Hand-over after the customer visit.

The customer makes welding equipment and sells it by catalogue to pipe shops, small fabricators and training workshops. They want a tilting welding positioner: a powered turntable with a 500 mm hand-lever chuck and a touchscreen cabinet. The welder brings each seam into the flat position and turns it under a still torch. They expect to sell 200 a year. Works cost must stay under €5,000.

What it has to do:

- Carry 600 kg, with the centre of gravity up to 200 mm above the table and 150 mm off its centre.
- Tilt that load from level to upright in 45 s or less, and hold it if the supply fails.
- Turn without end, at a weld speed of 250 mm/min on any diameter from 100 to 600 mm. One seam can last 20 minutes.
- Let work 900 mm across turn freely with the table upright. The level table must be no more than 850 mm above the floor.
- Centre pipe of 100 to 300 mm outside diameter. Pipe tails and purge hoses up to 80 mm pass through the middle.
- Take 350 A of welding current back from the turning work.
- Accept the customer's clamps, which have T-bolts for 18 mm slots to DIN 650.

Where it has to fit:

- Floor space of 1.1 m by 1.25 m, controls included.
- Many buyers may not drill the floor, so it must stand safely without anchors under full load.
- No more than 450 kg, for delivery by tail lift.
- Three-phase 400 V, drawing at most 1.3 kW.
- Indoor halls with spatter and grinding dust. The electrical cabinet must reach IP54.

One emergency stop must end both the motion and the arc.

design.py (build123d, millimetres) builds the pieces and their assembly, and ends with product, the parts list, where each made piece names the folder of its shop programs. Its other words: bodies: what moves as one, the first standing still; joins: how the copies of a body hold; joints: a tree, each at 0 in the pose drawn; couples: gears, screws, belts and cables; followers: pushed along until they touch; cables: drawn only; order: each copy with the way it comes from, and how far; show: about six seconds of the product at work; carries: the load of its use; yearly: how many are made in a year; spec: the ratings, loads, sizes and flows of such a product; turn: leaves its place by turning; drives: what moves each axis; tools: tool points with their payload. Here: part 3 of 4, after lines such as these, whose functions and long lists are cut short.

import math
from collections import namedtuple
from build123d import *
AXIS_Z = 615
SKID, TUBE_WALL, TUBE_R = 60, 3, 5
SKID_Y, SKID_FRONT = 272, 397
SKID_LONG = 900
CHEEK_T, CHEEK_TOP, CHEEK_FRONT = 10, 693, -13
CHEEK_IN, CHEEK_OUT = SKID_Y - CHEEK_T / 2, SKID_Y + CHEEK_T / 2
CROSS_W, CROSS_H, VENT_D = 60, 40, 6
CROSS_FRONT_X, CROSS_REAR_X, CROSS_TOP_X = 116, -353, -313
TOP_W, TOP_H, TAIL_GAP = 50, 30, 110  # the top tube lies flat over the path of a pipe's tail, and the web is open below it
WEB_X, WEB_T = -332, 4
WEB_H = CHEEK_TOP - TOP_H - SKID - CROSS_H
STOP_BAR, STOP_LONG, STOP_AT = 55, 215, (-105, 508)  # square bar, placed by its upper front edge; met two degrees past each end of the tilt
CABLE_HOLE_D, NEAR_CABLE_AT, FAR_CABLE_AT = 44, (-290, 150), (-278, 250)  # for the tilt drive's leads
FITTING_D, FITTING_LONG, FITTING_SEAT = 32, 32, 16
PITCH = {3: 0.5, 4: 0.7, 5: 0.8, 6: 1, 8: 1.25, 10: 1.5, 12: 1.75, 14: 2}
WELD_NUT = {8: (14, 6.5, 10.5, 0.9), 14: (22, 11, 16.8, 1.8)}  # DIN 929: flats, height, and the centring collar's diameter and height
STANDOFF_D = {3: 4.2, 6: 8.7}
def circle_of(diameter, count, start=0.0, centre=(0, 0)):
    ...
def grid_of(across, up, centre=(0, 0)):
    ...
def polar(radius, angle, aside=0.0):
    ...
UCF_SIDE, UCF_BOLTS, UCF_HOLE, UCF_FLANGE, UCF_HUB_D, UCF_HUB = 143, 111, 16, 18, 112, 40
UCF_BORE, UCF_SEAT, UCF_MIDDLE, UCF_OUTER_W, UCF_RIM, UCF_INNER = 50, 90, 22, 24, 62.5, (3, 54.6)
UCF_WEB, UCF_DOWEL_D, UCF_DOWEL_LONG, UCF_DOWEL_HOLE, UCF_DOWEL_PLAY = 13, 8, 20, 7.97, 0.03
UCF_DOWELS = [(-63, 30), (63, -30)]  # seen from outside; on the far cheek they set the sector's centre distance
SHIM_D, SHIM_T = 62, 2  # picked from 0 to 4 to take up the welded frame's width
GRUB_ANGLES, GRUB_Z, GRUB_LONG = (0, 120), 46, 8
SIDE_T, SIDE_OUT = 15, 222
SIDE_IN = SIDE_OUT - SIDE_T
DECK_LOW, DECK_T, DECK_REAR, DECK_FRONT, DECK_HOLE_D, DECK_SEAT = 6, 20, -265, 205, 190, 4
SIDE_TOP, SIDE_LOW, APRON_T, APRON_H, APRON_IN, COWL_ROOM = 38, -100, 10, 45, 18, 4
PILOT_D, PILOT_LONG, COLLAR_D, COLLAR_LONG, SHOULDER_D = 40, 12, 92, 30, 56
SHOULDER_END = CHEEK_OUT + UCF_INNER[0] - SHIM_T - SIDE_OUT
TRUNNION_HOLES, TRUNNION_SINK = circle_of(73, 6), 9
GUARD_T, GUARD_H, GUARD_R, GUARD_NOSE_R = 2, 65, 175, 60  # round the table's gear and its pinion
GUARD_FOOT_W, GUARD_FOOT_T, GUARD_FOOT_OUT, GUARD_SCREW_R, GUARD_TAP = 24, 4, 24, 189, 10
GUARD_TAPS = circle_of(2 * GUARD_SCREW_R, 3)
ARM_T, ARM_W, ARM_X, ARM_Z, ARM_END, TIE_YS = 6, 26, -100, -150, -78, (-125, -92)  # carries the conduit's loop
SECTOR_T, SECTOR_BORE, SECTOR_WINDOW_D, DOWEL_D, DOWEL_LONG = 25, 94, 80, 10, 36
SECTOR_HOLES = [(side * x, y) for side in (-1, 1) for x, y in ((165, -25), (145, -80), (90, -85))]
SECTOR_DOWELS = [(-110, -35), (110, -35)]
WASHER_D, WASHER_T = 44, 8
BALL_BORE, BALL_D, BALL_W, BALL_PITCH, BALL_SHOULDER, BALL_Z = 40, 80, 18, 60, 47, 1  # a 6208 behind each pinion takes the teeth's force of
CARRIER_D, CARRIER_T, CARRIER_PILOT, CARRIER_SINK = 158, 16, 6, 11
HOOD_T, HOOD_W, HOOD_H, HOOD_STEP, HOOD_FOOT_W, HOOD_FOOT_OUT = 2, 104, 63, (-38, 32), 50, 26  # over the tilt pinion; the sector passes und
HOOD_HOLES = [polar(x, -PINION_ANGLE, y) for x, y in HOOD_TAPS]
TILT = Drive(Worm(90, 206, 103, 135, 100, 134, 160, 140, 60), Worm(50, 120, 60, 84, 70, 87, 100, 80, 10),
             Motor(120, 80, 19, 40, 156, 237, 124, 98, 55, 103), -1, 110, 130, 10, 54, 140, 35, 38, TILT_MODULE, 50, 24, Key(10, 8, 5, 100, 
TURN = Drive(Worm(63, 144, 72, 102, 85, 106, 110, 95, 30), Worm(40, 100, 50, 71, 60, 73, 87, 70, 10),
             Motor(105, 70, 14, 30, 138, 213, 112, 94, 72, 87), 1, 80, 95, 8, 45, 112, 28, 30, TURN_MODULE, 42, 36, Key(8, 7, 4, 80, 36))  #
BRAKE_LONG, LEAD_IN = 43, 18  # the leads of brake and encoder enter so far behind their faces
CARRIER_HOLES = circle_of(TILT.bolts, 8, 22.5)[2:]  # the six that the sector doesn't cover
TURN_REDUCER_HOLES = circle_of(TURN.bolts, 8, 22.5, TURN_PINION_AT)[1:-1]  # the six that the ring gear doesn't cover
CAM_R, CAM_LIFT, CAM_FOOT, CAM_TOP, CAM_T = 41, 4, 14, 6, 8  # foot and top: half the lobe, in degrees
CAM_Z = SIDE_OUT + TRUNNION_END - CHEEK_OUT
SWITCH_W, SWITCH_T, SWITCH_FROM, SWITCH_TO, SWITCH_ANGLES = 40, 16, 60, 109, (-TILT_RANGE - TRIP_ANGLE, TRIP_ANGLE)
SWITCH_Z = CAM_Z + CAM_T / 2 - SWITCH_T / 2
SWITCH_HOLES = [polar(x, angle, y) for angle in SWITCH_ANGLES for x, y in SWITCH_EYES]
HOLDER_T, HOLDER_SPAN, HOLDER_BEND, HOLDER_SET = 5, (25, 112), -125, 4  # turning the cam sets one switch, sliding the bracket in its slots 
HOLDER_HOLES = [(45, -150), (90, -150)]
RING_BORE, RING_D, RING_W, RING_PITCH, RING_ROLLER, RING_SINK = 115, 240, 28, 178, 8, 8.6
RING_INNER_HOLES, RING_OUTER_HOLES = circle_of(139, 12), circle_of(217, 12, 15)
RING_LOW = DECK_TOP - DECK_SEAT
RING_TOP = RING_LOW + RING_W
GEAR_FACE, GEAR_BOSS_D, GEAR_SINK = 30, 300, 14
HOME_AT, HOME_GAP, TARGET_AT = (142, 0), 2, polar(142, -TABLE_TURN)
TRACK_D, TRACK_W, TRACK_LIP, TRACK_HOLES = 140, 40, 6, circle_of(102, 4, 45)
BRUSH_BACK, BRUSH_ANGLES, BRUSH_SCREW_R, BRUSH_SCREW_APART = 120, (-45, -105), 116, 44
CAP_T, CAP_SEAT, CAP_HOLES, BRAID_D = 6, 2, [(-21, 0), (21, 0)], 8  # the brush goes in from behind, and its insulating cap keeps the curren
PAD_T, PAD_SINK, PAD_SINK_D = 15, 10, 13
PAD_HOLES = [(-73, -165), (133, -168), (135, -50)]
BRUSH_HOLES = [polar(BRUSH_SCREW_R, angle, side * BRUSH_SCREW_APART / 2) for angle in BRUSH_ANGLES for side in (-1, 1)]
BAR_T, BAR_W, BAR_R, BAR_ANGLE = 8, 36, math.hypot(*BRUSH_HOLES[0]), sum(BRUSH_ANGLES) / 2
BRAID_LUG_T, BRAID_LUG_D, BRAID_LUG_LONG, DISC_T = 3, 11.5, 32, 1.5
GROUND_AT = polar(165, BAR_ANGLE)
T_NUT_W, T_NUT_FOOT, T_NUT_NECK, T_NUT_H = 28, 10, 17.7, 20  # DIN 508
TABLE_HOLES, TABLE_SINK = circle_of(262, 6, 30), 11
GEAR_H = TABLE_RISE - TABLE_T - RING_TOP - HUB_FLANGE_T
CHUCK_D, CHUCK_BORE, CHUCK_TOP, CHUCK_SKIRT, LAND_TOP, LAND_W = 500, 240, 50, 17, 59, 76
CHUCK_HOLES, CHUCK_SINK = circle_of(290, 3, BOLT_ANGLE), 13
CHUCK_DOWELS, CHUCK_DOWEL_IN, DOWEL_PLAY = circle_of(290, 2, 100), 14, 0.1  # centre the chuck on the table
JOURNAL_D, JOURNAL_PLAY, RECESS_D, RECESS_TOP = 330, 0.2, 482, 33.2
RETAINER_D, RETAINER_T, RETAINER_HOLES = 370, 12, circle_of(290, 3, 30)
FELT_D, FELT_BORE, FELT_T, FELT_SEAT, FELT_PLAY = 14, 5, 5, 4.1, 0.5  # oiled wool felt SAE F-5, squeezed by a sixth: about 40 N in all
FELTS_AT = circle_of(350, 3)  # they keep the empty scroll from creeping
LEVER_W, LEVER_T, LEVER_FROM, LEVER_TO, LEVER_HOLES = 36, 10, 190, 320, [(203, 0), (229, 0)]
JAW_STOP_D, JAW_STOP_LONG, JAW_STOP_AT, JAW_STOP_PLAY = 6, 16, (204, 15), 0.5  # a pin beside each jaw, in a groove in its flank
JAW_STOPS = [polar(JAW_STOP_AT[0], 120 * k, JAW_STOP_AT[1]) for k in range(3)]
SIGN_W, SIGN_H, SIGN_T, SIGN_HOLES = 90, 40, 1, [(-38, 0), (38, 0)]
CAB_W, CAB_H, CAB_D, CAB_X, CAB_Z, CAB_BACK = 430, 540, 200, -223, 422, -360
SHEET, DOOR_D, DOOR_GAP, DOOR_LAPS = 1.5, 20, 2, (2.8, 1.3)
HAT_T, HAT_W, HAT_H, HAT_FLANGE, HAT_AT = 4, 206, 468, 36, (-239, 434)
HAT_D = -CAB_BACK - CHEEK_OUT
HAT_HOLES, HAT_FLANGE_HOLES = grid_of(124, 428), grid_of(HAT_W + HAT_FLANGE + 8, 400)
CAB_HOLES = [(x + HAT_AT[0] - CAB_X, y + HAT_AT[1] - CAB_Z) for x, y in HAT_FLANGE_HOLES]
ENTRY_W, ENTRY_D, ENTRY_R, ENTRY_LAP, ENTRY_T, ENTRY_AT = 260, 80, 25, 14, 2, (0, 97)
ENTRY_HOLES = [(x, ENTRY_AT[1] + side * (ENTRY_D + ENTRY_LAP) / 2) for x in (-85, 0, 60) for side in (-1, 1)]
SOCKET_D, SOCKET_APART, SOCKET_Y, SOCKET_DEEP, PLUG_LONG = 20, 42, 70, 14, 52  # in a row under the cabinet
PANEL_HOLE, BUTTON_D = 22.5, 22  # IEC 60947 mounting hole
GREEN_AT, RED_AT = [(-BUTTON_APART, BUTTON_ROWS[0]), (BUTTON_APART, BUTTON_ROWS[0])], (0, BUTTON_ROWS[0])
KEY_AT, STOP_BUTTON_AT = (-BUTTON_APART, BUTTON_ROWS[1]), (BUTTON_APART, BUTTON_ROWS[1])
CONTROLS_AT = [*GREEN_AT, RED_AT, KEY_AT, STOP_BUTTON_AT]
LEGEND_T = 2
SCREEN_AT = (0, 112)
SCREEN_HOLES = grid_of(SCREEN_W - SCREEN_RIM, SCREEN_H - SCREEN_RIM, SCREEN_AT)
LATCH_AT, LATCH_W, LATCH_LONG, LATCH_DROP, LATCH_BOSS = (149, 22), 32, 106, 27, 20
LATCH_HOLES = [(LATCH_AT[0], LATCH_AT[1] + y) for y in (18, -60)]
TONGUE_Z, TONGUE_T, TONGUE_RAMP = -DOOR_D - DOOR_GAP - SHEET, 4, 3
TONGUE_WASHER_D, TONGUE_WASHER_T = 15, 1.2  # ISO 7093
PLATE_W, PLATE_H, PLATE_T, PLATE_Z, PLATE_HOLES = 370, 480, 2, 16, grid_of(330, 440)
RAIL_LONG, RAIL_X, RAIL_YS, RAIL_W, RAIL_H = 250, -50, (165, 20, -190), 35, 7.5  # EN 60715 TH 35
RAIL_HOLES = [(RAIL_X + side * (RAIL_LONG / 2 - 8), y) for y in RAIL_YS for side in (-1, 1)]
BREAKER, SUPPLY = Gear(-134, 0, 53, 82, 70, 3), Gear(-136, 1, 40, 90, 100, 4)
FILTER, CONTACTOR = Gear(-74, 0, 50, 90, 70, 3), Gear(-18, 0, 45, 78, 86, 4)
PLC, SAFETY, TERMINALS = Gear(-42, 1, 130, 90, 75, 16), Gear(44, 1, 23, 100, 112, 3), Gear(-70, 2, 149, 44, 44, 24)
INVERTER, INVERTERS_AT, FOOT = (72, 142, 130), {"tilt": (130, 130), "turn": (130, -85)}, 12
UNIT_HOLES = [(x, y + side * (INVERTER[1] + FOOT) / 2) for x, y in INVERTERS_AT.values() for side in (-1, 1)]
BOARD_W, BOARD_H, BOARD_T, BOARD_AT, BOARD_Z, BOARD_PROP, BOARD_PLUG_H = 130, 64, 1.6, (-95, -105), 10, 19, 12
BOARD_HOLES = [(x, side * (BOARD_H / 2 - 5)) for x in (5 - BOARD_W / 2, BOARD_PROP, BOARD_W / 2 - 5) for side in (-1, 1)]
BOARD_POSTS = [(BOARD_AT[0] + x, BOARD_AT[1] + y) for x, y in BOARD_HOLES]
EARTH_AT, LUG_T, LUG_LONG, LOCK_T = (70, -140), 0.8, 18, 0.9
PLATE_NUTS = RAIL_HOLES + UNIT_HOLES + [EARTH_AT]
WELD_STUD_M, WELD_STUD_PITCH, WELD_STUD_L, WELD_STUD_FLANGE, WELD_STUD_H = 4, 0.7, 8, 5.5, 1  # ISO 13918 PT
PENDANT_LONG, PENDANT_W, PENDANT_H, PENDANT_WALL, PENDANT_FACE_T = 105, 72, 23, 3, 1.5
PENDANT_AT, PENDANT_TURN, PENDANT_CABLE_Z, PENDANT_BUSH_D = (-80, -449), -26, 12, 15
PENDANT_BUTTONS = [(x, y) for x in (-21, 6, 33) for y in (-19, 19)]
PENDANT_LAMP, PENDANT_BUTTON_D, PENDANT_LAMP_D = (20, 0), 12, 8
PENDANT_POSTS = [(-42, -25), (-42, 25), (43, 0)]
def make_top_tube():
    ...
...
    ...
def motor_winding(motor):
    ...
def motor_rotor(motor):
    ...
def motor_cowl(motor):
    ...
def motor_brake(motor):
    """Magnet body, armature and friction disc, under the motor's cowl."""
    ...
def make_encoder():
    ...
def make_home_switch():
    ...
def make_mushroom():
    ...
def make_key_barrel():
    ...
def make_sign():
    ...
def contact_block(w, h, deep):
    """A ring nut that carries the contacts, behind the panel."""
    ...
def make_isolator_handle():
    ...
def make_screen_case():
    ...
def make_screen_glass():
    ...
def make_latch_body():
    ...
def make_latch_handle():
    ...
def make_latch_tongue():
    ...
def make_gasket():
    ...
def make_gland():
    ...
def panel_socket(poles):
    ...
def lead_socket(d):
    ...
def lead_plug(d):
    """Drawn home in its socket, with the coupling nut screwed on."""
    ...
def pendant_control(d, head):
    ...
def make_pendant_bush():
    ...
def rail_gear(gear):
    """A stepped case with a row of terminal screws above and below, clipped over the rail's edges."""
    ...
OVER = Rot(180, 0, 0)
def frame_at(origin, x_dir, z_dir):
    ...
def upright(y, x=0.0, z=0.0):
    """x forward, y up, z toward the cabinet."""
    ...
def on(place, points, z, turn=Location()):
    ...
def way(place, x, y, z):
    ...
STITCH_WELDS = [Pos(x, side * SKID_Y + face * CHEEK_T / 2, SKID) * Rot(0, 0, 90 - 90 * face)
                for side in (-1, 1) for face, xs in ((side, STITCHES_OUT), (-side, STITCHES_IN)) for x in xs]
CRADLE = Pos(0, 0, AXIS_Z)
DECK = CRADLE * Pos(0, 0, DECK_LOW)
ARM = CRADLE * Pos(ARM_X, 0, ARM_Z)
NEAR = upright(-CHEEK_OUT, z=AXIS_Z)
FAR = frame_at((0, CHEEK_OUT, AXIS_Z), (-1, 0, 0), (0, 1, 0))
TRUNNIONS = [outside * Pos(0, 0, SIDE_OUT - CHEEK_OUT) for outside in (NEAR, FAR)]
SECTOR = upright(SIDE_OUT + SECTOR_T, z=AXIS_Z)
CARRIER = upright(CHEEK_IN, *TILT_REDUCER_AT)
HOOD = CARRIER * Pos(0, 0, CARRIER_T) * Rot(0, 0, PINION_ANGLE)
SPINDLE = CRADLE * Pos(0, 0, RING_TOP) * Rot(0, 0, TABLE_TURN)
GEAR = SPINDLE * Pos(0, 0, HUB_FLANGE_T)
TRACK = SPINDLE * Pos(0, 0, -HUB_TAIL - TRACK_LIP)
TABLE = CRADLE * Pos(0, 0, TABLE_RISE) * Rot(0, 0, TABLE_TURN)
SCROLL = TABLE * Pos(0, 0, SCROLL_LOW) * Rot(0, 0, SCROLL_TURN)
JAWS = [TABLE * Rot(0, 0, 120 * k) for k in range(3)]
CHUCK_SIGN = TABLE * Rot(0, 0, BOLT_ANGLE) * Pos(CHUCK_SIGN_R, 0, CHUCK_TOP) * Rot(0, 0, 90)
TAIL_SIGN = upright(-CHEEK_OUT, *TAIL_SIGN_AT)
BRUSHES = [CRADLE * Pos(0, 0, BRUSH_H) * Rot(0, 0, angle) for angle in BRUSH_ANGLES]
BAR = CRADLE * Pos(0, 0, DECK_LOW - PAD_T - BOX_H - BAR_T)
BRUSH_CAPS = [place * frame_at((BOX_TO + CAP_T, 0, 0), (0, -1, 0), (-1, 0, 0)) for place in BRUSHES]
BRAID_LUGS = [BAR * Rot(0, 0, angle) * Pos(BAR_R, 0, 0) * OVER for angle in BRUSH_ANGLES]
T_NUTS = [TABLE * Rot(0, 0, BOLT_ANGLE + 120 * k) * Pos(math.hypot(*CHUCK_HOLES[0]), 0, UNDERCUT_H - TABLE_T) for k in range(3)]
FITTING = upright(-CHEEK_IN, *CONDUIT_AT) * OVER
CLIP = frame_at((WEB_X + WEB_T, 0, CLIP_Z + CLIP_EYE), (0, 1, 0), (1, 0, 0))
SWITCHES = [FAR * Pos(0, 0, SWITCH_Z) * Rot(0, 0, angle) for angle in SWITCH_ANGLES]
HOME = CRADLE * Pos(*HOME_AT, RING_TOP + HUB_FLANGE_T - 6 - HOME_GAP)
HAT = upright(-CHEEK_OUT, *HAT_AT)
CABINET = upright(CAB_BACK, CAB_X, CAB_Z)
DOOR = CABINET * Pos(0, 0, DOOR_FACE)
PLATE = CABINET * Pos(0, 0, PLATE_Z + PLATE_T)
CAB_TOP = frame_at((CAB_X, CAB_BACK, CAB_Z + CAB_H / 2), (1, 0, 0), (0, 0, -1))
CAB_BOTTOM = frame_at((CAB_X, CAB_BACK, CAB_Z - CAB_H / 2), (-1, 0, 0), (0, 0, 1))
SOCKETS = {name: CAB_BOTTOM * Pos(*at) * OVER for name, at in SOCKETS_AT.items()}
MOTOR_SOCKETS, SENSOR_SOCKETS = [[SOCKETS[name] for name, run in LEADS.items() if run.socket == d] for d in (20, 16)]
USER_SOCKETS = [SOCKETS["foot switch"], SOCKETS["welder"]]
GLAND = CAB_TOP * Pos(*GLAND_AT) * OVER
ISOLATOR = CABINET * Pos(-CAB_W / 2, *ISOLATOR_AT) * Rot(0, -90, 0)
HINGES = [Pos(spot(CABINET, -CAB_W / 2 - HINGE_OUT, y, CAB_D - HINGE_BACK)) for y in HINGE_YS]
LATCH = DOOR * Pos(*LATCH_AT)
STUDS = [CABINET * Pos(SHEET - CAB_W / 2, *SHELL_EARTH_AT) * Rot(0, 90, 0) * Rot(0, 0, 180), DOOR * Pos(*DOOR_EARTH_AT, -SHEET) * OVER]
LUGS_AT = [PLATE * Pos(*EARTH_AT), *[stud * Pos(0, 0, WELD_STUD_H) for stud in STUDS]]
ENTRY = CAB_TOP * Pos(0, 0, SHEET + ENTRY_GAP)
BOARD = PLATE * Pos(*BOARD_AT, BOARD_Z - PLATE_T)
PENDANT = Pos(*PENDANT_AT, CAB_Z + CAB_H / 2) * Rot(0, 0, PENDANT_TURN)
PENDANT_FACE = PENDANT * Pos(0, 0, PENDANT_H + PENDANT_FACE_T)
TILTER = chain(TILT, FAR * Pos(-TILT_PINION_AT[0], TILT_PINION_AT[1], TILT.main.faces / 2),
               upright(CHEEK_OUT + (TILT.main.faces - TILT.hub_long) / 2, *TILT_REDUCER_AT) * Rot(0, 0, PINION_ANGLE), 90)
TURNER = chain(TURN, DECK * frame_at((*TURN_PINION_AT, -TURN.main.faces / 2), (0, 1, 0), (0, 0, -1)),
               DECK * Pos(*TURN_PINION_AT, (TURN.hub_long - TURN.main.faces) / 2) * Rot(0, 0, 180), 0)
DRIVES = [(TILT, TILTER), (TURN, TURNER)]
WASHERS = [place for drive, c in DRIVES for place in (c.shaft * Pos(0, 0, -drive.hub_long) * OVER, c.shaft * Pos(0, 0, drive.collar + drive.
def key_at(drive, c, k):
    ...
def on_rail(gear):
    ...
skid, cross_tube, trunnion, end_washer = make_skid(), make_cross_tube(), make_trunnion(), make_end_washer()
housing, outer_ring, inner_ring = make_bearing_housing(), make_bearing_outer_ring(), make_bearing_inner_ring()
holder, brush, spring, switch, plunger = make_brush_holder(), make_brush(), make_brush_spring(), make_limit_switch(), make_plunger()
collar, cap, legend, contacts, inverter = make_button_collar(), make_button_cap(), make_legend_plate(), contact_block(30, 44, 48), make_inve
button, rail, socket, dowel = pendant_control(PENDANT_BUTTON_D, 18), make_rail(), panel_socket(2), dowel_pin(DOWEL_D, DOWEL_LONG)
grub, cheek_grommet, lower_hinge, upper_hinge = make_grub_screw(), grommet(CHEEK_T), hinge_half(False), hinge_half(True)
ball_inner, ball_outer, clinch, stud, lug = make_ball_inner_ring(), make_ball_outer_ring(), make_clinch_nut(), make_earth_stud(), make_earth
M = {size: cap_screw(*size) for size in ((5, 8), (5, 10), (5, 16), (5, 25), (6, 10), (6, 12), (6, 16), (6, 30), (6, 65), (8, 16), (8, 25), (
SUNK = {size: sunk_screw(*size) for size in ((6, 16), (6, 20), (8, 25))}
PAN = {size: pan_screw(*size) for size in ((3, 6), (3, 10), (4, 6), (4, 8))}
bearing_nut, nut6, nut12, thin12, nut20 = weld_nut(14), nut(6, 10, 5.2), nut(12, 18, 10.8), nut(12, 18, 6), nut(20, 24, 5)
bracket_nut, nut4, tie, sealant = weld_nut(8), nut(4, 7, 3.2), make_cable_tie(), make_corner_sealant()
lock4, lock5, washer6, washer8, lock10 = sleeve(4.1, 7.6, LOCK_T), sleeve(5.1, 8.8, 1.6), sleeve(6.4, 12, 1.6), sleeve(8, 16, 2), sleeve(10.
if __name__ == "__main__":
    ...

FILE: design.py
    post6, post3, post16 = sleeve(6, STANDOFF_D[6], PLATE_Z), sleeve(3, STANDOFF_D[3], BOARD_Z), sleeve(3, STANDOFF_D[3], 16)
    bearing_dowel, shim, t_nut, felt = dowel_pin(UCF_DOWEL_D, UCF_DOWEL_LONG), sleeve(UCF_BORE + 0.1, SHIM_D, SHIM_T), make_t_nut(), make_felt_ring()
    brush_cap, braid_lug, disc, washer5, bolt5 = make_brush_cap(), make_braid_lug(), sleeve(6.4, 14, DISC_T), sleeve(5.3, 10, 1), hex_bolt(5, 16, 8, 3.5)
    tilt_key, turn_key, nut16 = parallel_key(TILT, TILT.key.short), parallel_key(TURN, TURN.key.short), nut(16, 19, 3)
    stitch, tube_weld, guard_foot = make_stitch_weld(), make_tube_weld(), make_guard_foot()
    jaw_stop, sign = dowel_pin(JAW_STOP_D, JAW_STOP_LONG), make_sign()
    motor_socket, motor_plug, sensor_socket, sensor_plug = lead_socket(20), lead_plug(20), lead_socket(16), lead_plug(16)
    assembly = Compound(children=[
        *[Pos(SKID_FRONT - SKID_LONG / 2, y, SKID / 2) * skid for y in (-SKID_Y, SKID_Y)],  # Skid
        upright(-CHEEK_IN) * make_near_cheek(),  # Near cheek-1
        upright(CHEEK_OUT) * make_far_cheek(),  # Far cheek-1
        *[Pos(x, 0, SKID + CROSS_H / 2) * Rot(0, 0, 90) * cross_tube for x in (CROSS_FRONT_X, CROSS_REAR_X)],  # Cross tube
        Pos(CROSS_TOP_X, 0, CHEEK_TOP - TOP_H / 2) * Rot(0, 0, 90) * make_top_tube(),  # Top tube-1
        *[p * stitch for p in STITCH_WELDS],  # Stitch weld
        *[upright(side * CHEEK_IN, CROSS_FRONT_X, SKID + CROSS_H / 2) * Rot(0, 90 - 90 * side, 0) * tube_weld for side in (-1, 1)],  # Tube weld
        frame_at((WEB_X, 0, SKID + CROSS_H + WEB_H / 2), (0, 1, 0), (1, 0, 0)) * make_rear_web(),  # Rear web-1
        upright(STOP_BAR - CHEEK_IN, *STOP_AT) * make_stop_block(),  # Stop block-1
        *[p * bearing_nut for side in (NEAR, FAR) for p in on(side, grid_of(UCF_BOLTS, UCF_BOLTS), -CHEEK_T, OVER)],  # Weld nut
        *[p * cheek_grommet for p in (upright(-CHEEK_IN, *NEAR_CABLE_AT), upright(CHEEK_OUT, *FAR_CABLE_AT))],  # Cheek grommet
        FITTING * make_conduit_fitting(),  # Conduit fitting-1
        FITTING * Pos(0, 0, -CHEEK_T) * OVER * nut(FITTING_D, 36, 6),  # Conduit nut-1
        CLIP * make_cable_clip(),  # Cable clip-1
        CLIP * Pos(0, 0, 2) * M[5, 8],  # Cable clip screw-1
        TAIL_SIGN * sign,  # Tail sign-1
        *[p * PAN[4, 6] for p in on(TAIL_SIGN, SIGN_HOLES, SIGN_T)],  # Tail sign screw
        *[p * bearing_dowel for side in (NEAR, FAR) for p in on(side, UCF_DOWELS, -CHEEK_T)],  # Bearing dowel
        *[p * Pos(0, 0, SHOULDER_END) * shim for p in TRUNNIONS],  # Shim
        *[side * Rot(0, 0, 90) * housing for side in (NEAR, FAR)],  # Bearing housing
        *[side * outer_ring for side in (NEAR, FAR)],  # Bearing outer ring
        *[side * inner_ring for side in (NEAR, FAR)],  # Bearing inner ring
        *[side * Rot(0, 0, angle) * Pos(UCF_BORE / 2 + GRUB_LONG, 0, GRUB_Z) * Rot(0, 90, 0) * grub for side in (NEAR, FAR) for angle in GRUB_ANGLES],  # Grub screw
        *[p * M[14, 40] for side in (NEAR, FAR) for p in on(side, grid_of(UCF_BOLTS, UCF_BOLTS), UCF_FLANGE)],  # Bearing screw
        DECK * make_deck(),  # Deck-1
        upright(-SIDE_IN, z=AXIS_Z) * make_near_side(),  # Near side-1
        upright(SIDE_OUT, z=AXIS_Z) * make_far_side(),  # Far side-1
        DECK * frame_at((DECK_FRONT - APRON_IN, 0, -APRON_H / 2), (0, 1, 0), (1, 0, 0)) * make_apron(),  # Apron-1
        DECK * Pos(0, 0, DECK_T) * make_gear_guard(),  # Gear guard-1
        DECK * Pos(0, 0, DECK_T + GUARD_H) * make_guard_lid(),  # Guard lid-1
        *[DECK * Pos(0, 0, DECK_T) * Rot(0, 0, 120 * k) * guard_foot for k in range(3)],  # Guard foot
        *[p * M[6, 12] for p in on(DECK, GUARD_TAPS, DECK_T + GUARD_FOOT_T)],  # Gear guard screw
        ARM * make_cable_arm(),  # Cable arm-1
        *[ARM * Pos(0, y) * tie for y in TIE_YS],  # Cable tie
        *[p * trunnion for p in TRUNNIONS],  # Trunnion
        *[p * M[8, 35] for side in TRUNNIONS for p in on(side, TRUNNION_HOLES, COLLAR_LONG - TRUNNION_SINK)],  # Trunnion screw
        SECTOR * make_sector(),  # Sector-1
        *[p * dowel for p in on(SECTOR, SECTOR_DOWELS, 2)],  # Dowel
        *[p * M[10, 40] for p in on(SECTOR, SECTOR_HOLES, 0, OVER)],  # Sector screw
        TILTER.case * reducer_case(TILT),  # Tilt reducer case-1
        TILTER.shaft * output_wheel(TILT),  # Tilt worm wheel-1
        TILTER.middle * middle_shaft(TILT),  # Tilt middle shaft-1
        TILTER.first * first_case(TILT),  # Tilt first case-1
        TILTER.worm * input_worm(TILT),  # Tilt input worm-1
        TILTER.motor * motor_stator(TILT.motor),  # Tilt motor stator-1
        TILTER.motor * motor_winding(TILT.motor),  # Tilt motor winding-1
        TILTER.motor * motor_rotor(TILT.motor),  # Tilt motor rotor-1
        TILTER.motor * motor_cowl(TILT.motor),  # Tilt motor cowl-1
        TILTER.motor * Pos(0, 0, motor_body(TILT.motor)[1]) * motor_brake(TILT.motor),  # Tilt brake-1
        CARRIER * make_bearing_carrier(),  # Bearing carrier-1
        *[p * M[10, 30] for p in on(CARRIER, CARRIER_HOLES, CARRIER_T - CARRIER_SINK)],  # Tilt reducer screw
        TILTER.shaft * make_tilt_shaft(),  # Tilt shaft-1
        key_at(TILT, TILTER, 0) * parallel_key(TILT, TILT.key.long),  # Tilt wheel key-1
        *[key_at(TILT, TILTER, k) * tilt_key for k in (1, 2)],  # Tilt pinion key
        TILTER.shaft * Pos(0, 0, TILT.collar) * make_tilt_pinion(),  # Tilt pinion-1
        HOOD * make_pinion_guard(),  # Pinion guard-1
        *[p * M[6, 12] for p in on(HOOD, HOOD_HOLES, HOOD_T)],  # Pinion guard screw
        TURNER.case * reducer_case(TURN),  # Turn reducer case-1
        TURNER.shaft * output_wheel(TURN),  # Turn worm wheel-1
        TURNER.middle * middle_shaft(TURN),  # Turn middle shaft-1
        TURNER.first * first_case(TURN),  # Turn first case-1
        TURNER.worm * input_worm(TURN),  # Turn input worm-1
        TURNER.motor * motor_stator(TURN.motor),  # Turn motor stator-1
        TURNER.motor * motor_winding(TURN.motor),  # Turn motor winding-1
        TURNER.motor * motor_rotor(TURN.motor),  # Turn motor rotor-1
        TURNER.motor * motor_cowl(TURN.motor),  # Turn motor cowl-1
        TURNER.motor * Pos(0, 0, motor_body(TURN.motor)[1]) * motor_brake(TURN.motor),  # Turn brake-1
        TURNER.motor * Pos(0, 0, motor_body(TURN.motor)[1] - BRAKE_LONG) * make_encoder(),  # Turn encoder-1
        *[p * M[8, 35] for p in on(DECK, TURN_REDUCER_HOLES, DECK_T)],  # Turn reducer screw
        TURNER.shaft * make_turn_shaft(),  # Turn shaft-1
        key_at(TURN, TURNER, 0) * parallel_key(TURN, TURN.key.long),  # Turn wheel key-1
        *[key_at(TURN, TURNER, k) * turn_key for k in (1, 2)],  # Turn pinion key
        TURNER.shaft * Pos(0, 0, TURN.collar) * make_turn_pinion(),  # Turn pinion-1
        *[c.shaft * Pos(0, 0, BALL_Z) * ball_inner for _, c in DRIVES],  # Ball inner ring
        *[c.shaft * Pos(0, 0, BALL_Z) * ball_outer for _, c in DRIVES],  # Ball outer ring
        *[p * end_washer for p in WASHERS],  # End washer
        *[p * Pos(0, 0, WASHER_T) * SUNK[8, 25] for p in WASHERS],  # End screw
        FAR * Pos(0, 0, CAM_Z) * make_limit_cam(),  # Limit cam-1

        FAR * Pos(0, 0, CAM_Z + CAM_T) * sleeve(8.1, 12.7, 2),  # Cam lock washer-1
        FAR * Pos(0, 0, CAM_Z + CAM_T + 2) * M[8, 25],  # Cam screw-1
        FAR * make_switch_bracket(),  # Switch bracket-1
        *[p * washer6 for p in on(FAR, HOLDER_HOLES, HOLDER_T)],  # Switch bracket washer
        *[p * M[6, 16] for p in on(FAR, HOLDER_HOLES, HOLDER_T + 1.6)],  # Switch bracket screw
        *[p * switch for p in SWITCHES],  # Limit switch
        *[p * Pos(CAM_R + lift, 0, SWITCH_T / 2) * plunger for p, lift in zip(SWITCHES, (trip_lift(), 0))],  # Limit plunger
        *[p * lock5 for p in on(FAR, SWITCH_HOLES, SWITCH_Z + SWITCH_T)],  # Limit switch washer
        *[p * M[5, 25] for p in on(FAR, SWITCH_HOLES, SWITCH_Z + SWITCH_T + 1.6)],  # Limit switch screw
        CRADLE * Pos(0, 0, RING_LOW) * make_roller_outer_ring(),  # Roller outer ring-1
        SPINDLE * Pos(0, 0, -RING_W) * make_roller_inner_ring(),  # Roller inner ring-1
        *[p * M[8, 30] for p in on(CRADLE, RING_OUTER_HOLES, RING_TOP - RING_SINK)],  # Roller ring screw
        HOME * make_home_switch(),  # Home switch-1
        DECK * Pos(*HOME_AT) * OVER * thin12,  # Home switch nut-1
        SPINDLE * make_hub(),  # Hub-1
        GEAR * make_ring_gear(),  # Ring gear-1
        *[p * M[8, 50] for p in on(GEAR, RING_INNER_HOLES, GEAR_H - GEAR_SINK)],  # Ring gear screw
        GEAR * Pos(*TARGET_AT) * OVER * M[6, 10],  # Home target screw-1
        TABLE * make_table(),  # Table-1
        *[p * M[10, 30] for p in on(TABLE, TABLE_HOLES, -TABLE_SINK)],  # Table screw
        TRACK * make_ground_ring(),  # Ground ring-1
        *[p * M[5, 16] for p in on(TRACK, TRACK_HOLES, 0, OVER)],  # Ground ring screw
        DECK * Pos(0, 0, -PAD_T) * make_brush_pad(),  # Brush pad-1
        *[p * washer6 for p in on(DECK, PAD_HOLES, -PAD_T, OVER) + on(DECK, BRUSH_HOLES, -PAD_SINK)],  # Brush pad washer
        *[p * M[6, 30] for p in on(DECK, PAD_HOLES, -PAD_T - 1.6, OVER)],  # Brush pad screw
        *[p * holder for p in BRUSHES],  # Brush holder
        *[p * brush for p in BRUSHES],  # Brush
        *[p * Pos(BRUSH_BACK, 0, 0) * Rot(0, 90, 0) * spring for p in BRUSHES],  # Brush spring
        *[p * brush_cap for p in BRUSH_CAPS],  # Brush cap
        *[p * washer5 for place in BRUSH_CAPS for p in on(place, CAP_HOLES, 0, OVER)],  # Brush cap washer
        *[p * bolt5 for place in BRUSH_CAPS for p in on(place, CAP_HOLES, -1, OVER)],  # Brush cap screw
        BAR * make_ground_bar(),  # Ground bar-1
        *[p * M[6, 65] for p in on(DECK, BRUSH_HOLES, 1.6 - PAD_SINK)],  # Brush holder screw
        *[p * disc for p in on(BAR, BRUSH_HOLES, 0, OVER) + [place * Pos(0, 0, BRAID_LUG_T) for place in BRAID_LUGS]],  # Conical washer
        *[p * nut6 for p in on(BAR, BRUSH_HOLES, -DISC_T, OVER)],  # Brush holder nut
        *[p * braid_lug for p in BRAID_LUGS],  # Braid lug
        *[p * Pos(0, 0, BRAID_LUG_T + DISC_T) * M[6, 12] for p in BRAID_LUGS],  # Braid screw
        BAR * Pos(*GROUND_AT, BAR_T) * hex_bolt(12, 40, 18, 7.5),  # Ground bolt-1
        *[BAR * Pos(*GROUND_AT, -10.8 * k) * OVER * nut12 for k in range(2)],  # Ground nut
        TABLE * make_chuck_body(),  # Chuck body-1
        JAWS[0] * make_first_jaw(),  # First jaw-1
        JAWS[1] * make_second_jaw(),  # Second jaw-1
        JAWS[2] * make_third_jaw(),  # Third jaw-1
        *[p * jaw_stop for p in on(TABLE, JAW_STOPS, RECESS_TOP + 0.3)],  # Jaw stop
        CHUCK_SIGN * sign,  # Chuck sign-1
        *[p * PAN[4, 6] for p in on(CHUCK_SIGN, SIGN_HOLES, SIGN_T)],  # Chuck sign screw
        SCROLL * make_scroll(),  # Scroll-1
        SCROLL * Rot(0, 0, 180) * OVER * make_lever(),  # Lever-1
        *[p * SUNK[6, 16] for p in on(SCROLL, SCROLL_TAPS, -LEVER_T, OVER)],  # Lever screw
        TABLE * Pos(0, 0, RETAINER_T) * OVER * make_retainer(),  # Retainer-1
        *[p * felt for p in on(TABLE, FELTS_AT, RETAINER_T - FELT_SEAT)],  # Felt ring
        *[p * SUNK[6, 20] for p in on(TABLE, RETAINER_HOLES, 0, OVER)],  # Retainer screw
        *[p * M[12, 55] for p in on(TABLE, CHUCK_HOLES, CHUCK_TOP - CHUCK_SINK)],  # Chuck screw
        *[p * t_nut for p in T_NUTS],  # T-nut
        *[p * dowel for p in on(TABLE, CHUCK_DOWELS, RETAINER_T + CHUCK_DOWEL_IN - DOWEL_LONG)],  # Chuck dowel
        HAT * make_cabinet_bracket(),  # Cabinet bracket-1
        *[p * bracket_nut for p in on(HAT, HAT_FLANGE_HOLES, HAT_D - HAT_T, OVER)],  # Bracket nut
        *[p * lock10 for p in on(HAT, HAT_HOLES, HAT_T)],  # Bracket washer
        *[p * M[10, 16] for p in on(HAT, HAT_HOLES, HAT_T + 2.5)],  # Bracket screw
        CABINET * make_cabinet_shell(),  # Cabinet shell-1
        CAB_TOP * make_cabinet_top(),  # Cabinet top-1
        CAB_BOTTOM * make_cabinet_bottom(),  # Cabinet bottom-1
        *[p * washer8 for p in on(CABINET, CAB_HOLES, SHEET)],  # Cabinet washer
        *[p * M[8, 16] for p in on(CABINET, CAB_HOLES, SHEET + 2)],  # Cabinet screw
        *[p * post6 for p in on(CABINET, PLATE_HOLES, 0)],  # Backplate standoff
        *[CABINET * Pos(x, y, CAB_D) * Rot(0, 0, 180 + 90 * k) * sealant for k, (x, y) in enumerate(grid_of(CAB_W, CAB_H))],  # Corner sealant
        ENTRY * make_entry_plate(),  # Entry plate-1
        CAB_TOP * Pos(0, 0, SHEET) * make_entry_gasket(),  # Entry gasket-1
        *[p * clinch for p in on(ENTRY, ENTRY_HOLES, ENTRY_T)],  # Entry plate nut
        *[p * PAN[4, 8] for p in on(CAB_TOP, ENTRY_HOLES, 0, OVER)],  # Entry plate screw
        GLAND * make_gland(),  # Gland-1
        *[p * socket for p in USER_SOCKETS],  # Socket
        SOCKETS["mains"] * panel_socket(4),  # Mains inlet-1
        *[p * motor_socket for p in MOTOR_SOCKETS],  # Motor socket
        *[p * motor_plug for p in MOTOR_SOCKETS],  # Motor plug
        *[p * sensor_socket for p in SENSOR_SOCKETS],  # Sensor socket
        *[p * sensor_plug for p in SENSOR_SOCKETS],  # Sensor plug
        *[p * Pos(0, 0, -SHEET) * OVER * nut20 for p in (GLAND, *USER_SOCKETS, SOCKETS["mains"], *MOTOR_SOCKETS)],  # Panel nut
        *[p * Pos(0, 0, -SHEET) * OVER * nut16 for p in SENSOR_SOCKETS],  # Sensor socket nut
        ISOLATOR * make_isolator_handle(),  # Isolator handle-1
        ISOLATOR * Pos(0, 0, -SHEET) * contact_block(50, 50, 62),  # Isolator-1
        *[p * lower_hinge for p in HINGES],  # Hinge pin half
        *[p * upper_hinge for p in HINGES],  # Hinge socket half
        PLATE * Pos(0, 0, -PLATE_T) * make_backplate(),  # Backplate-1
        *[p * clinch for p in on(PLATE, PLATE_NUTS, -PLATE_T, OVER)],  # Backplate nut
        *[p * M[6, 12] for p in on(PLATE, PLATE_HOLES, 0)],  # Backplate screw
        *[PLATE * Pos(RAIL_X, y) * rail for y in RAIL_YS],  # Rail
        *[p * PAN[4, 6] for p in on(PLATE, RAIL_HOLES, 1)],  # Rail screw
        on_rail(BREAKER) * rail_gear(BREAKER),  # Breaker-1
        on_rail(CONTACTOR) * rail_gear(CONTACTOR),  # Contactor-1
        on_rail(SUPPLY) * rail_gear(SUPPLY),  # Power supply-1
        on_rail(PLC) * rail_gear(PLC),  # PLC-1
        on_rail(SAFETY) * rail_gear(SAFETY),  # Safety relay-1
        on_rail(TERMINALS) * rail_gear(TERMINALS),  # Terminal strip-1
        *[p * inverter for p in on(PLATE, INVERTERS_AT.values(), 0)],  # Inverter
        on_rail(FILTER) * rail_gear(FILTER),  # Mains filter-1
        *[p * PAN[4, 8] for p in on(PLATE, UNIT_HOLES, 2)],  # Gear screw
        *[p * stud for p in STUDS],  # Earth stud
        *[p * lug for p in LUGS_AT],  # Earth lug
        *[p * Pos(0, 0, LUG_T) * lock4 for p in LUGS_AT],  # Earth lock washer
        LUGS_AT[0] * Pos(0, 0, LUG_T + LOCK_T) * PAN[4, 8],  # Earth screw-1
        *[p * Pos(0, 0, LUG_T + LOCK_T) * nut4 for p in LUGS_AT[1:]],  # Earth nut
        *[p * post3 for p in on(PLATE, BOARD_POSTS, -PLATE_T)],  # Board standoff
        BOARD * make_relay_board(),  # Relay board-1
        *[p * PAN[3, 6] for p in on(BOARD, BOARD_HOLES, BOARD_T)],  # Board screw
        DOOR * make_door(),  # Door-1
        DOOR * Pos(0, 0, -SHEET) * make_gasket(),  # Door gasket-1
        DOOR * Pos(*SCREEN_AT) * make_screen_case(),  # Screen case-1
        DOOR * Pos(*SCREEN_AT) * make_screen_glass(),  # Screen glass-1
        *[p * PAN[4, 6] for p in on(DOOR, SCREEN_HOLES + LATCH_HOLES, -SHEET, OVER)],  # Door screw
        *[p * legend for p in on(DOOR, CONTROLS_AT[:4], 0)],  # Legend plate
        *[p * collar for p in on(DOOR, GREEN_AT, LEGEND_T)],  # Green button collar
        *[p * cap for p in on(DOOR, GREEN_AT, LEGEND_T)],  # Green button cap
        DOOR * Pos(*RED_AT, LEGEND_T) * collar,  # Red button collar-1
        DOOR * Pos(*RED_AT, LEGEND_T) * cap,  # Red button cap-1
        DOOR * Pos(*KEY_AT, LEGEND_T) * collar,  # Key switch collar-1
        DOOR * Pos(*KEY_AT, LEGEND_T) * Rot(0, 0, 75) * make_key_barrel(),  # Key switch barrel-1
        DOOR * Pos(*STOP_BUTTON_AT) * collar,  # Stop button collar-1
        DOOR * Pos(*STOP_BUTTON_AT) * make_mushroom(),  # Stop button mushroom-1
        *[p * contacts for p in on(DOOR, CONTROLS_AT, -SHEET)],  # Contact block
        LATCH * make_latch_body(),  # Latch body-1
        LATCH * make_latch_handle(),  # Latch handle-1
        LATCH * Pos(0, 0, TONGUE_Z) * make_latch_tongue(),  # Latch tongue-1
        LATCH * Pos(0, 0, TONGUE_Z - TONGUE_T) * OVER * sleeve(5.3, TONGUE_WASHER_D, TONGUE_WASHER_T),  # Tongue washer-1
        LATCH * Pos(0, 0, TONGUE_Z - TONGUE_T - TONGUE_WASHER_T) * OVER * M[5, 10],  # Tongue screw-1
        PENDANT * make_pendant_case(),  # Pendant case-1
        PENDANT * Pos(0, 0, PENDANT_H) * make_pendant_face(),  # Pendant face-1
        *[p * post16 for p in on(PENDANT_FACE, PENDANT_POSTS, 0, OVER)],  # Pendant standoff
        *[p * PAN[3, 10] for p in on(PENDANT, PENDANT_POSTS, 4, OVER)],  # Pendant screw
        *[p * button for p in on(PENDANT_FACE, PENDANT_BUTTONS[:4], 0)],  # Jog button
        PENDANT_FACE * Pos(*PENDANT_BUTTONS[4]) * button,  # Start button-1
        PENDANT_FACE * Pos(*PENDANT_BUTTONS[5]) * button,  # Halt button-1
        *[p * thin12 for p in on(PENDANT_FACE, PENDANT_BUTTONS, -PENDANT_FACE_T, OVER)],  # Button nut
        PENDANT_FACE * Pos(*PENDANT_LAMP) * pendant_control(PENDANT_LAMP_D, 11),  # Pendant lamp-1
        PENDANT_FACE * Pos(*PENDANT_LAMP, -PENDANT_FACE_T) * OVER * nut(PENDANT_LAMP_D, 11, 2.5),  # Lamp nut-1
        PENDANT * Pos(-PENDANT_LONG / 2, 0, PENDANT_CABLE_Z) * Rot(0, -90, 0) * make_pendant_bush(),  # Pendant bush-1
    ])


# ======== The product


def each(name, last, first=1):
    return [f"{name}-{k}" for k in range(first, last + 1)]


def one(*names):
    return [f"{name}-1" for name in names]


def made(name, material, finish):
    return {name: {"folder": name.lower().replace(" ", "_"), "material": material, "finish": finish}}


def bought(name, material, finish, grams, *threads):
    return {"bought": name, "material": material, "finish": finish, "grams": grams, **({"threads": list(threads)} if threads else {})}


def thread(male, d, z0, z1, at=(0, 0), pitch=None):
    return {"male": male, "d": d, "pitch": pitch or PITCH[d], "from": [*at, z0], "to": [*at, z1]}


def gearmotor(axis, name, drive, finish, grams):
    face = drive.main.faces / 2
    taps = [thread(False, drive.bolt, -face, 2 * drive.bolt - face, at) for at in circle_of(drive.bolts, 8, 22.5)]
    parts = [("reducer case", "aluminium", finish), ("worm wheel", "bronze on an iron hub", "bronze"), ("middle shaft", "steel", "steel"), ("first case", "aluminium", finish),
             ("input worm", "steel", "steel"), ("motor stator", "aluminium", finish), ("motor winding", "copper and iron", "copper"), ("motor rotor", "steel", "steel"),
             ("motor cowl", "mild steel", finish), ("brake", "steel", "blackened steel"), *[("encoder", "steel", "blackened steel")] * (drive is TURN)]
    return {f"{axis} {part}": bought(name, material, look, g, *(taps if part == "reducer case" else ())) for (part, material, look), g in zip(parts, grams)}


S235, CRMO, DC01 = "mild steel S235", "alloy steel 42CrMo4", "steel DC01"
BLUE, BLACK, GREY, DARK = "#0f55ad paint", "#17191d paint", "#dde2e3 paint", "blackened steel"
TILT_UNIT = gearmotor("Tilt", "double worm reducer NMRV 050/090, 600:1, 610 N m, with IEC 80 brake motor 0.55 kW 400 V, 1400 rpm, thermal contact, 24 V brake 8 N m",
                      TILT, BLUE, (7000, 4200, 2600, 2300, 400, 2300, 4400, 2500, 300, 1500))
TURN_UNIT = gearmotor("Turn", "double worm reducer NMRV 040/063, 300:1, 230 N m, hollow shaft 28, with IEC 71 brake motor 0.37 kW 400 V, 1370 rpm, thermal contact, 24 V brake 4 N m, encoder 1024 lines",
                      TURN, "#4a4f55 paint", (3600, 1700, 1300, 1600, 250, 1600, 2700, 1550, 260, 900, 200))
UCF = "square flange ball bearing UCF 210, bore 50, static 23 kN"
ROLLER = "bolted crossed roller bearing 115 x 240 x 28, static 135 kN"
BALL = "deep groove ball bearing 6208-2RS, 40 x 80 x 18, static 18 kN"
LIMIT = "roller plunger limit switch, 1 NC + 1 NO, 24 V 3 A, IP67, trips at 1.9 of 5 mm"
SCREEN = "touchscreen panel 10.4 inch, 24 V 8 W, front IP65"
HINGE = "lift-off cabinet hinge 12 x 60 with welding leaves"
LOCK = "cabinet swing-handle lock, quarter turn"
BARREL = thread(True, BUTTON_D, -2, -16, pitch=1.5)
RING_NUT = thread(False, BUTTON_D, 0, -18, pitch=1.5)
SCREWS = {
    "ISO4762 M14x40": ["Bearing screw"], "ISO4762 M12x55": ["Chuck screw"], "ISO4762 M10x40": ["Sector screw"], "ISO4762 M10x30": ["Table screw", "Tilt reducer screw"],
    "ISO4762 M10x16": ["Bracket screw"], "ISO4762 M8x50": ["Ring gear screw"],
    "ISO4762 M8x35": ["Trunnion screw", "Turn reducer screw"], "ISO4762 M8x30": ["Roller ring screw"], "ISO4762 M8x25": ["Cam screw"], "ISO4762 M8x16": ["Cabinet screw"],
    "ISO4762 M6x65": ["Brush holder screw"], "ISO4762 M6x30": ["Brush pad screw"], "ISO4762 M6x16": ["Switch bracket screw"], "ISO4762 M6x12": ["Pinion guard screw", "Gear guard screw", "Backplate screw", "Braid screw"],
    "ISO4762 M6x10": ["Home target screw"], "ISO4762 M5x25": ["Limit switch screw"], "ISO4762 M5x16": ["Ground ring screw"], "ISO4762 M5x10": ["Tongue screw"],
    "ISO4762 M5x8": ["Cable clip screw"], "ISO4017 M5x16": ["Brush cap screw"], "ISO7089 M5": ["Brush cap washer"], "ISO2338 8x20": ["Bearing dowel"],
    "ISO10642 M8x25": ["End screw"], "ISO10642 M6x20": ["Retainer screw"], "ISO10642 M6x16": ["Lever screw"], "ISO4017 M12x40": ["Ground bolt"],
    "ISO7045 M4x8": ["Entry plate screw", "Gear screw", "Earth screw"], "ISO7045 M4x6": ["Rail screw", "Door screw", "Tail sign screw", "Chuck sign screw"], "ISO7045 M3x10": ["Pendant screw"],
    "ISO7045 M3x6": ["Board screw"], "ISO4032 M12": ["Ground nut"], "ISO4032 M6": ["Brush holder nut"], "ISO4032 M4": ["Earth nut"], "ISO4035 M12x1": ["Home switch nut", "Button nut"],
    "ISO7089 M6": ["Brush pad washer", "Switch bracket washer"], "CLINCH M4": ["Entry plate nut", "Backplate nut"], "ISO2338 10x36": ["Dowel", "Chuck dowel"], "ISO2338 6x16": ["Jaw stop"], "ISO4026 M8x8": ["Grub screw"],
    "STANDOFF M6x16": ["Backplate standoff"], "STANDOFF M3x10": ["Board standoff"], "STANDOFF M3x16": ["Pendant standoff"],
}
PIECES = {}
for names, material, finish in (
        (("Skid", "Near cheek", "Far cheek", "Cross tube", "Top tube", "Rear web", "Stop block", "Pinion guard"), S235, BLUE),
        (("Deck", "Near side", "Far side", "Apron", "Gear guard", "Guard lid", "Guard foot", "Cable arm"), S235, "#16305c paint"),
        (("Cabinet bracket",), S235, BLACK),
        (("Table", "Retainer", "Lever", "Limit cam"), S235, DARK),
        (("Trunnion", "Hub", "Bearing carrier"), "steel C45", DARK),
        (("Sector", "Ring gear", "Tilt pinion", "Turn pinion", "Tilt shaft", "Turn shaft", "Scroll", "First jaw", "Second jaw", "Third jaw"), CRMO, DARK),
        (("End washer", "Switch bracket"), S235, "zinc steel"),
        (("Cabinet shell", "Cabinet top", "Cabinet bottom", "Door", "Entry plate"), DC01, GREY),
        (("Ground ring", "Ground bar"), "copper", "copper"),
        (("Chuck body",), "cast iron", "#3fa58a paint"),
        (("Brush holder",), "brass C360", "brass"),
        (("Brush spring",), "stainless steel 304", "stainless steel"),
        (("Brush pad", "Brush cap"), "phenolic laminate", "#8a5a24 plastic"),
        (("Backplate",), "galvanised steel DX51D", "zinc steel"),
        (("Felt ring",), "felt", "grey felt"),
        (("Entry gasket",), "rubber", "black rubber"),
        (("Relay board",), "FR4", "green"),
        (("Pendant case",), "PA12", "black plastic"),
        (("Pendant face",), DC01, "#e2dfde paint")):
    for name in names:
        PIECES |= made(name, material, finish)
PIECES |= {name: {"bought": size} for size, names in SCREWS.items() for name in names} | TILT_UNIT | TURN_UNIT
for name in ("Bearing screw", "Chuck screw", "Bracket screw"):
    PIECES[name]["finish"] = DARK
for axis, drive in (("Tilt", TILT), ("Turn", TURN)):
    for part, length in (("wheel", drive.key.long), ("pinion", drive.key.short)):
        PIECES[f"{axis} {part} key"] = bought(f"parallel key DIN 6885 A {drive.key.w} x {drive.key.h} x {length}", "steel C45", "steel", round(drive.key.w * drive.key.h * length / 135))
for name, unit, ring, part, finish in (
        ("Green button", "push button 22 mm, green", "#1b2a26 plastic", "cap", "#12a878 plastic"), ("Red button", "push button 22 mm, red", "#2a1b1b plastic", "cap", "#d4141e plastic"),
        ("Key switch", "key switch 22 mm, with key", "chrome", "barrel", "black plastic"), ("Stop button", "emergency stop 22 mm, mushroom 40", "#e4e6e6 plastic", "mushroom", "#e2322c plastic")):
    PIECES |= {f"{name} collar": bought(unit, "PA6", ring, 12, BARREL), f"{name} {part}": bought(unit, "PC", finish, 8)}
for name, finish in (("Jog button", "#d9c49a plastic"), ("Start button", "chrome"), ("Halt button", "#b98086 plastic")):
    PIECES[name] = bought(f"domed push button 12 mm, 24 V 2 A, {name.split()[0].lower()}", "brass", finish, 9, thread(True, 12, -1, -15, pitch=1))
PIECES |= {
    "Weld nut": bought("weld nut DIN 929 M14", S235, BLUE, 25, thread(False, 14, -WELD_NUT[14][3], WELD_NUT[14][1])),
    "Bracket nut": bought("weld nut DIN 929 M8", S235, BLACK, 5, thread(False, 8, -WELD_NUT[8][3], WELD_NUT[8][1])),
    "Earth stud": bought("weld stud M4 x 8, ISO 13918 PT, steel 4.8, copper plated", S235, "copper plated steel", 0.73, thread(True, WELD_STUD_M, 2, WELD_STUD_L)),
    "Cabinet washer": bought("sealing washer M8, steel with a bonded EPDM face, 8 x 16 x 2", "steel", "zinc steel", 2),
    "Cam lock washer": bought("spring lock washer M8, DIN 7980, square section, 8.1 x 12.7 x 2", "spring steel", DARK, 1.1),
    "Limit switch washer": bought("spring lock washer M5, DIN 7980, square section, 5.1 x 8.8 x 1.6", "spring steel", DARK, 0.4),
    "Ball inner ring": bought(BALL, "bearing steel", "ground steel", 170),
    "Ball outer ring": bought(BALL, "bearing steel", "ground steel", 200),
    "Cheek grommet": bought("rubber grommet 44 x 10", "rubber", "black rubber", 10),
    "Conduit fitting": bought("straight fitting M32 x 1.5 for corrugated conduit 21", "PA6", "black plastic", 25, thread(True, FITTING_D, -1, -CHEEK_T - 8, pitch=1.5)),
    "Conduit nut": bought("panel nut M32 x 1.5", "brass", "nickel", 14, thread(False, FITTING_D, 0, 6, pitch=1.5)),
    "Cable clip": bought("rubber-lined cable clamp DIN 3016, 18 x 12, for M5", "steel", "black rubber", 9),
    "Shim": bought("shim rings DIN 988, 50 x 62, a pack of 2 mm", "steel", "steel", 16),
    "T-nut": bought("T-slot nut DIN 508 M12 x 18", "steel C45", DARK, 80, thread(False, 12, -T_NUT_FOOT, T_NUT_H - T_NUT_FOOT)),
    "Conical washer": bought("conical spring washer DIN 6796 M6, 6.4 x 14 x 1.5, drawn flat", "spring steel", DARK, 1.4),
    "Braid lug": bought("crimp ring lug M6 for 35 mm2", "copper", "tin", 14),
    "Tongue washer": bought("large washer ISO 7093 M5, 5.3 x 15 x 1.2", "steel", "zinc steel", 1.4),
    "Stitch weld": bought("MAG filler wire G3Si1, laid as a fillet 60 long", S235, BLUE, 9),
    "Tube weld": bought("MAG filler wire G3Si1, laid as a fillet round a tube's end", S235, BLUE, 18),
    "Corner sealant": bought("polyurethane seam sealant", "rubber", "grey rubber", 3),
    "Cable tie": bought("nylon cable tie, 4.8 wide, drawn round arm and conduit", "PA6", "black plastic", 1),
    "Bracket washer": bought("spring lock washer M10, DIN 7980, square section, 10.2 x 16 x 2.5", "spring steel", DARK, 2.3),
    "Earth lock washer": bought("spring lock washer M4, DIN 127 B, 4.1 x 7.6 x 0.9", "spring steel", "zinc steel", 0.2),
    "Earth lug": bought("crimp ring lug M4 for 2.5 mm2", "copper", "tin", 1),
    "Mains inlet": bought("keyed mains inlet socket 20 mm, 3 phases and earth, 400 V 10 A", "zinc", "nickel", 25, thread(True, 20, -1, -14, pitch=1.5)),
    "Motor socket": bought("keyed circular panel socket 20 mm, 7 poles and earth, 400 V 10 A", "zinc", "nickel", 30, thread(True, 20, -1, -SOCKET_DEEP, pitch=1.5), thread(True, 20, 4, 14, pitch=1)),
    "Motor plug": bought("keyed circular cable plug 20 mm, 7 poles and earth, 400 V 10 A", "zinc", "nickel", 55, thread(False, 20, 5, 14, pitch=1)),
    "Sensor socket": bought("keyed circular panel socket 16 mm, 8 poles, 24 V 2 A", "zinc", "nickel", 18, thread(True, 16, -1, -SOCKET_DEEP, pitch=1), thread(True, 16, 4, 14, pitch=1)),
    "Sensor plug": bought("keyed circular cable plug 16 mm, 8 poles, 24 V 2 A", "zinc", "nickel", 30, thread(False, 16, 5, 14, pitch=1)),
    "Sensor socket nut": bought("panel nut M16 x 1", "brass", "nickel", 3, thread(False, 16, 0, 3, pitch=1)),
    "Bearing housing": bought(UCF, "cast iron", "#2c4a45 paint", 1670),
    "Bearing outer ring": bought(UCF, "bearing steel 100Cr6", DARK, 429),
    "Bearing inner ring": bought(UCF, "bearing steel 100Cr6", DARK, 351, *[{"male": False, "d": 8, "pitch": PITCH[8], "from": [*polar(UCF_RIM / 2, angle), GRUB_Z],
                                                                      "to": [*polar(UCF_BORE / 2, angle), GRUB_Z]} for angle in GRUB_ANGLES]),
    "Roller outer ring": bought(ROLLER, "bearing steel", "ground steel", 3971),
    "Roller inner ring": bought(ROLLER, "bearing steel", "ground steel", 2829, *[thread(False, 8, RING_W, 0, at) for at in RING_INNER_HOLES]),
    "Limit switch": bought(LIMIT, "zinc", "#d8d8d2 paint", 110),
    "Limit plunger": bought(LIMIT, "stainless steel", "steel", 15),
    "Home switch": bought("inductive proximity switch M12 x 1, 24 V, 4 mm range", "brass", "nickel", 30, thread(True, 12, 0, -60, pitch=1)),
    "Brush": bought("copper-graphite earthing brush 25 x 32 x 50, 200 A, with braid", "copper graphite", "#6b4a3a plastic", 200),
    "Gland": bought("cable gland M20 with bend guard", "PA6", "black plastic", 18, thread(True, 20, -1, -10, pitch=1.5)),
    "Socket": bought("keyed circular panel connector 20 mm, 2 poles, 24 V 5 A", "zinc", "nickel", 25, thread(True, 20, -1, -14, pitch=1.5)),
    "Panel nut": bought("panel nut M20 x 1.5", "brass", "nickel", 7, thread(False, 20, 0, 5, pitch=1.5)),
    "Isolator handle": bought("isolator handle 64 x 64, for a 22 mm hole", "PC", "#e8c21a plastic", 50, BARREL),
    "Isolator": bought("load isolator, 3 poles, 400 V 20 A", "PA6", "black plastic", 130, RING_NUT),
    "Hinge pin half": bought(HINGE, S235, GREY, 32),
    "Hinge socket half": bought(HINGE, S235, GREY, 24),
    "Rail": bought("DIN rail TH 35 x 7.5, 250 long", "steel", "zinc steel", 80),
    "Breaker": bought("circuit breaker, 3 poles, C6 400 V", "PA6", "#ecece8 plastic", 320),
    "Contactor": bought("contactor, 3 poles and a mirror contact, 400 V 9 A, coil 24 V", "PA6", "#3c4044 plastic", 380),
    "Power supply": bought("rail power supply 400 V to 24 V 5 A", "aluminium", "aluminium", 600),
    "PLC": bought("PLC, 24 inputs and 16 outputs with counter and 0-10 V output, 24 V 8 W", "PC-ABS", "#55606a plastic", 450),
    "Safety relay": bought("safety relay, two channels, monitored manual reset, 3 NO + 1 NC, 24 V", "PA6", "#e8c21a plastic", 190),
    "Terminal strip": bought("24 rail terminals 2.5 mm2, 500 V 24 A, the first two earthed to the rail", "PA6", "#9a9da0 plastic", 200),
    "Inverter": bought("vector frequency inverter 400 V 0.75 kW, 2.3 A, with torque limit and brake output", "PC-ABS", "#24272b plastic", 1100),
    "Mains filter": bought("rail mains filter, 3 phases, 400 V 6 A", "steel", "zinc steel", 450),
    "Door gasket": bought("self-adhesive foam strip EPDM 15 x 6", "foam", "black rubber", 25),
    "Screen case": bought(SCREEN, "PC-ABS", "#cfd5d3 plastic", 900, *[thread(False, 4, 0, 5, (x - SCREEN_AT[0], y - SCREEN_AT[1])) for x, y in SCREEN_HOLES]),
    "Screen glass": bought(SCREEN, "glass", "#9aa7aa plastic", 130),
    "Legend plate": bought("legend plate holder 22 mm", "ABS", "black plastic", 2),
    "Chuck sign": bought("engraved sign 90 x 40 x 1: bolt heavier work to the table; the chuck's limit in mass and overhang, from its load test", "stainless steel", "stainless steel", 28),
    "Tail sign": bought("engraved sign 90 x 40 x 1: tilt no pipe that reaches over 400 mm behind the table's face", "stainless steel", "stainless steel", 28),
    "Contact block": bought("contact block 2 x 24 V 3 A, with ring nut M22", "PA6", "#33373c plastic", 35, RING_NUT),
    "Latch body": bought(LOCK, "zinc", "#c9cdd0 paint", 110, *[thread(False, 4, 0, 5, (0, y - LATCH_AT[1])) for _, y in LATCH_HOLES]),
    "Latch handle": bought(LOCK, "zinc", "#c9cdd0 paint", 50, thread(False, 5, TONGUE_Z - TONGUE_T + 0.2, TONGUE_Z + 10)),
    "Latch tongue": bought("lock tongue 58, square 8", "steel", "zinc steel", 34),
    "Pendant lamp": bought("signal lamp 8 mm, 24 V", "brass", "chrome", 5, thread(True, 8, -1, -15, pitch=0.75)),
    "Lamp nut": bought("panel nut M8 x 0.75", "brass", "nickel", 1, thread(False, 8, 0, 2.5, pitch=0.75)),
    "Pendant bush": bought("strain relief bush 15, for cable 11", "rubber", "grey rubber", 3),
}

UP, DOWN, FRONT, BACK, NEARWARD, FARWARD = [0, 0, 1], [0, 0, -1], [1, 0, 0], [-1, 0, 0], [0, -1, 0], [0, 1, 0]


def put(copies, direction=None, travel=0, **more):
    return {"put": [copies] if isinstance(copies, str) else copies, **({"from": direction, "travel": travel} if direction else {}), **more}


def group(name, *steps):
    return {"group": name, "steps": list(steps)}


def shaft_group(axis, c, k):
    return group(f"{axis.lower()} shaft", put(f"{axis} shaft-1"), put([f"Ball inner ring-{k}", f"Ball outer ring-{k}"], way(c.shaft, 0, 0, -1), 170),
                 put(one(f"{axis} wheel key", f"{axis} pinion key"), way(c.shaft, 1, 0, 0), 20), put(f"{axis} pinion key-2", way(c.shaft, -1, 0, 0), 20))


def moves(place, *steps):
    return [[round(v, 3) for v in way(place, *step)] for step in steps]


def brush_steps(k, place):
    """Up from below and in from behind, as when a brush is changed."""
    return [*[put(f"{name}-{k}", path=moves(place, (out, 0, 0), (0, 0, -70))) for name, out in (("Brush", 75), ("Brush spring", 30), ("Brush cap", 10))],
            put(each("Brush cap washer", 2 * k, 2 * k - 1), way(place, 1, 0, 0), 10), put(each("Brush cap screw", 2 * k, 2 * k - 1), way(place, 1, 0, 0), 25),
            *[put(copy, DOWN, 30) for copy in (f"Braid lug-{k}", f"Conical washer-{4 + k}", f"Braid screw-{k}")]]

def bearing_steps(k, out):
    return [put(f"Trunnion-{k}", out, 80), put(each("Trunnion screw", 6 * k, 6 * k - 5), out, 100), put(f"Shim-{k}", out, 70), put(each("Bearing dowel", 2 * k, 2 * k - 1), out, 30),
            put([f"Bearing {part}-{k}" for part in ("housing", "outer ring", "inner ring")], out, 70), put(each("Bearing screw", 4 * k, 4 * k - 3), out, 70),
            *[put(f"Grub screw-{2 * k - 1 + n}", way((NEAR, FAR)[k - 1], *polar(1, angle), 0), 12) for n, angle in enumerate(GRUB_ANGLES)]]


CONTROLS = [[f"{name} collar-{k}", f"{name} {part}-{k}"] for name, part, k in (
    ("Green button", "cap", 1), ("Green button", "cap", 2), ("Red button", "cap", 1), ("Key switch", "barrel", 1), ("Stop button", "mushroom", 1))]
RAIL_GEAR = [(copy, gear.row + 1) for copy, gear in zip(
    one("Breaker", "Power supply", "PLC", "Safety relay", "Terminal strip", "Mains filter", "Contactor"), [BREAKER, SUPPLY, PLC, SAFETY, TERMINALS, FILTER, CONTACTOR])]
PENDANT_CONTROLS = [*each("Jog button", 4), *one("Start button", "Halt button", "Pendant lamp")]
JAW_COPIES = one("First jaw", "Second jaw", "Third jaw")
ORDER = [
    put(each("Skid", 2)), put("Near cheek-1", UP, 50), put("Far cheek-1", UP, 50), put(each("Cross tube", 2), UP, 700), put("Rear web-1", UP, 650), put("Top tube-1", UP, 80),
    put([*each("Stitch weld", len(STITCH_WELDS)), *each("Tube weld", 2)], in_place="poured"),
    put("Stop block-1", FRONT, 420), put(each("Weld nut", 4), FARWARD, 30), put(each("Weld nut", 8, 5), NEARWARD, 30),
    put("Cheek grommet-1", NEARWARD, 30), put("Cheek grommet-2", FARWARD, 30),
    put("Conduit fitting-1", path=[[0, 100, 0], [450, 0, 0]]), put("Conduit nut-1", NEARWARD, 20), put("Cable clip-1", FRONT, 20), put("Cable clip screw-1", FRONT, 20),
    put("Tail sign-1", NEARWARD, 20), put(each("Tail sign screw", 2), NEARWARD, 20),
    put("Bearing carrier-1", NEARWARD, 20), put(one(*TILT_UNIT), FARWARD, 60), put(each("Tilt reducer screw", 6), NEARWARD, 50),
    shaft_group("Tilt", TILTER, 1), put("@tilt shaft", NEARWARD, 180), put("End washer-1", FARWARD, 30), put("End screw-1", FARWARD, 40),
    group("brush gear", put("Brush pad-1"), put(each("Brush holder", 2), DOWN, 30),
          group("ground bar", put("Ground bar-1"), put("Ground bolt-1", UP, 50), put("Ground nut-1", DOWN, 50), put("Ground nut-2", DOWN, 50)), put("@ground bar", DOWN, 30),
          put(each("Brush pad washer", 7, 4), UP, 20), put(each("Brush holder screw", 4), UP, 80), put(each("Conical washer", 4), DOWN, 20), put(each("Brush holder nut", 4), DOWN, 20)),
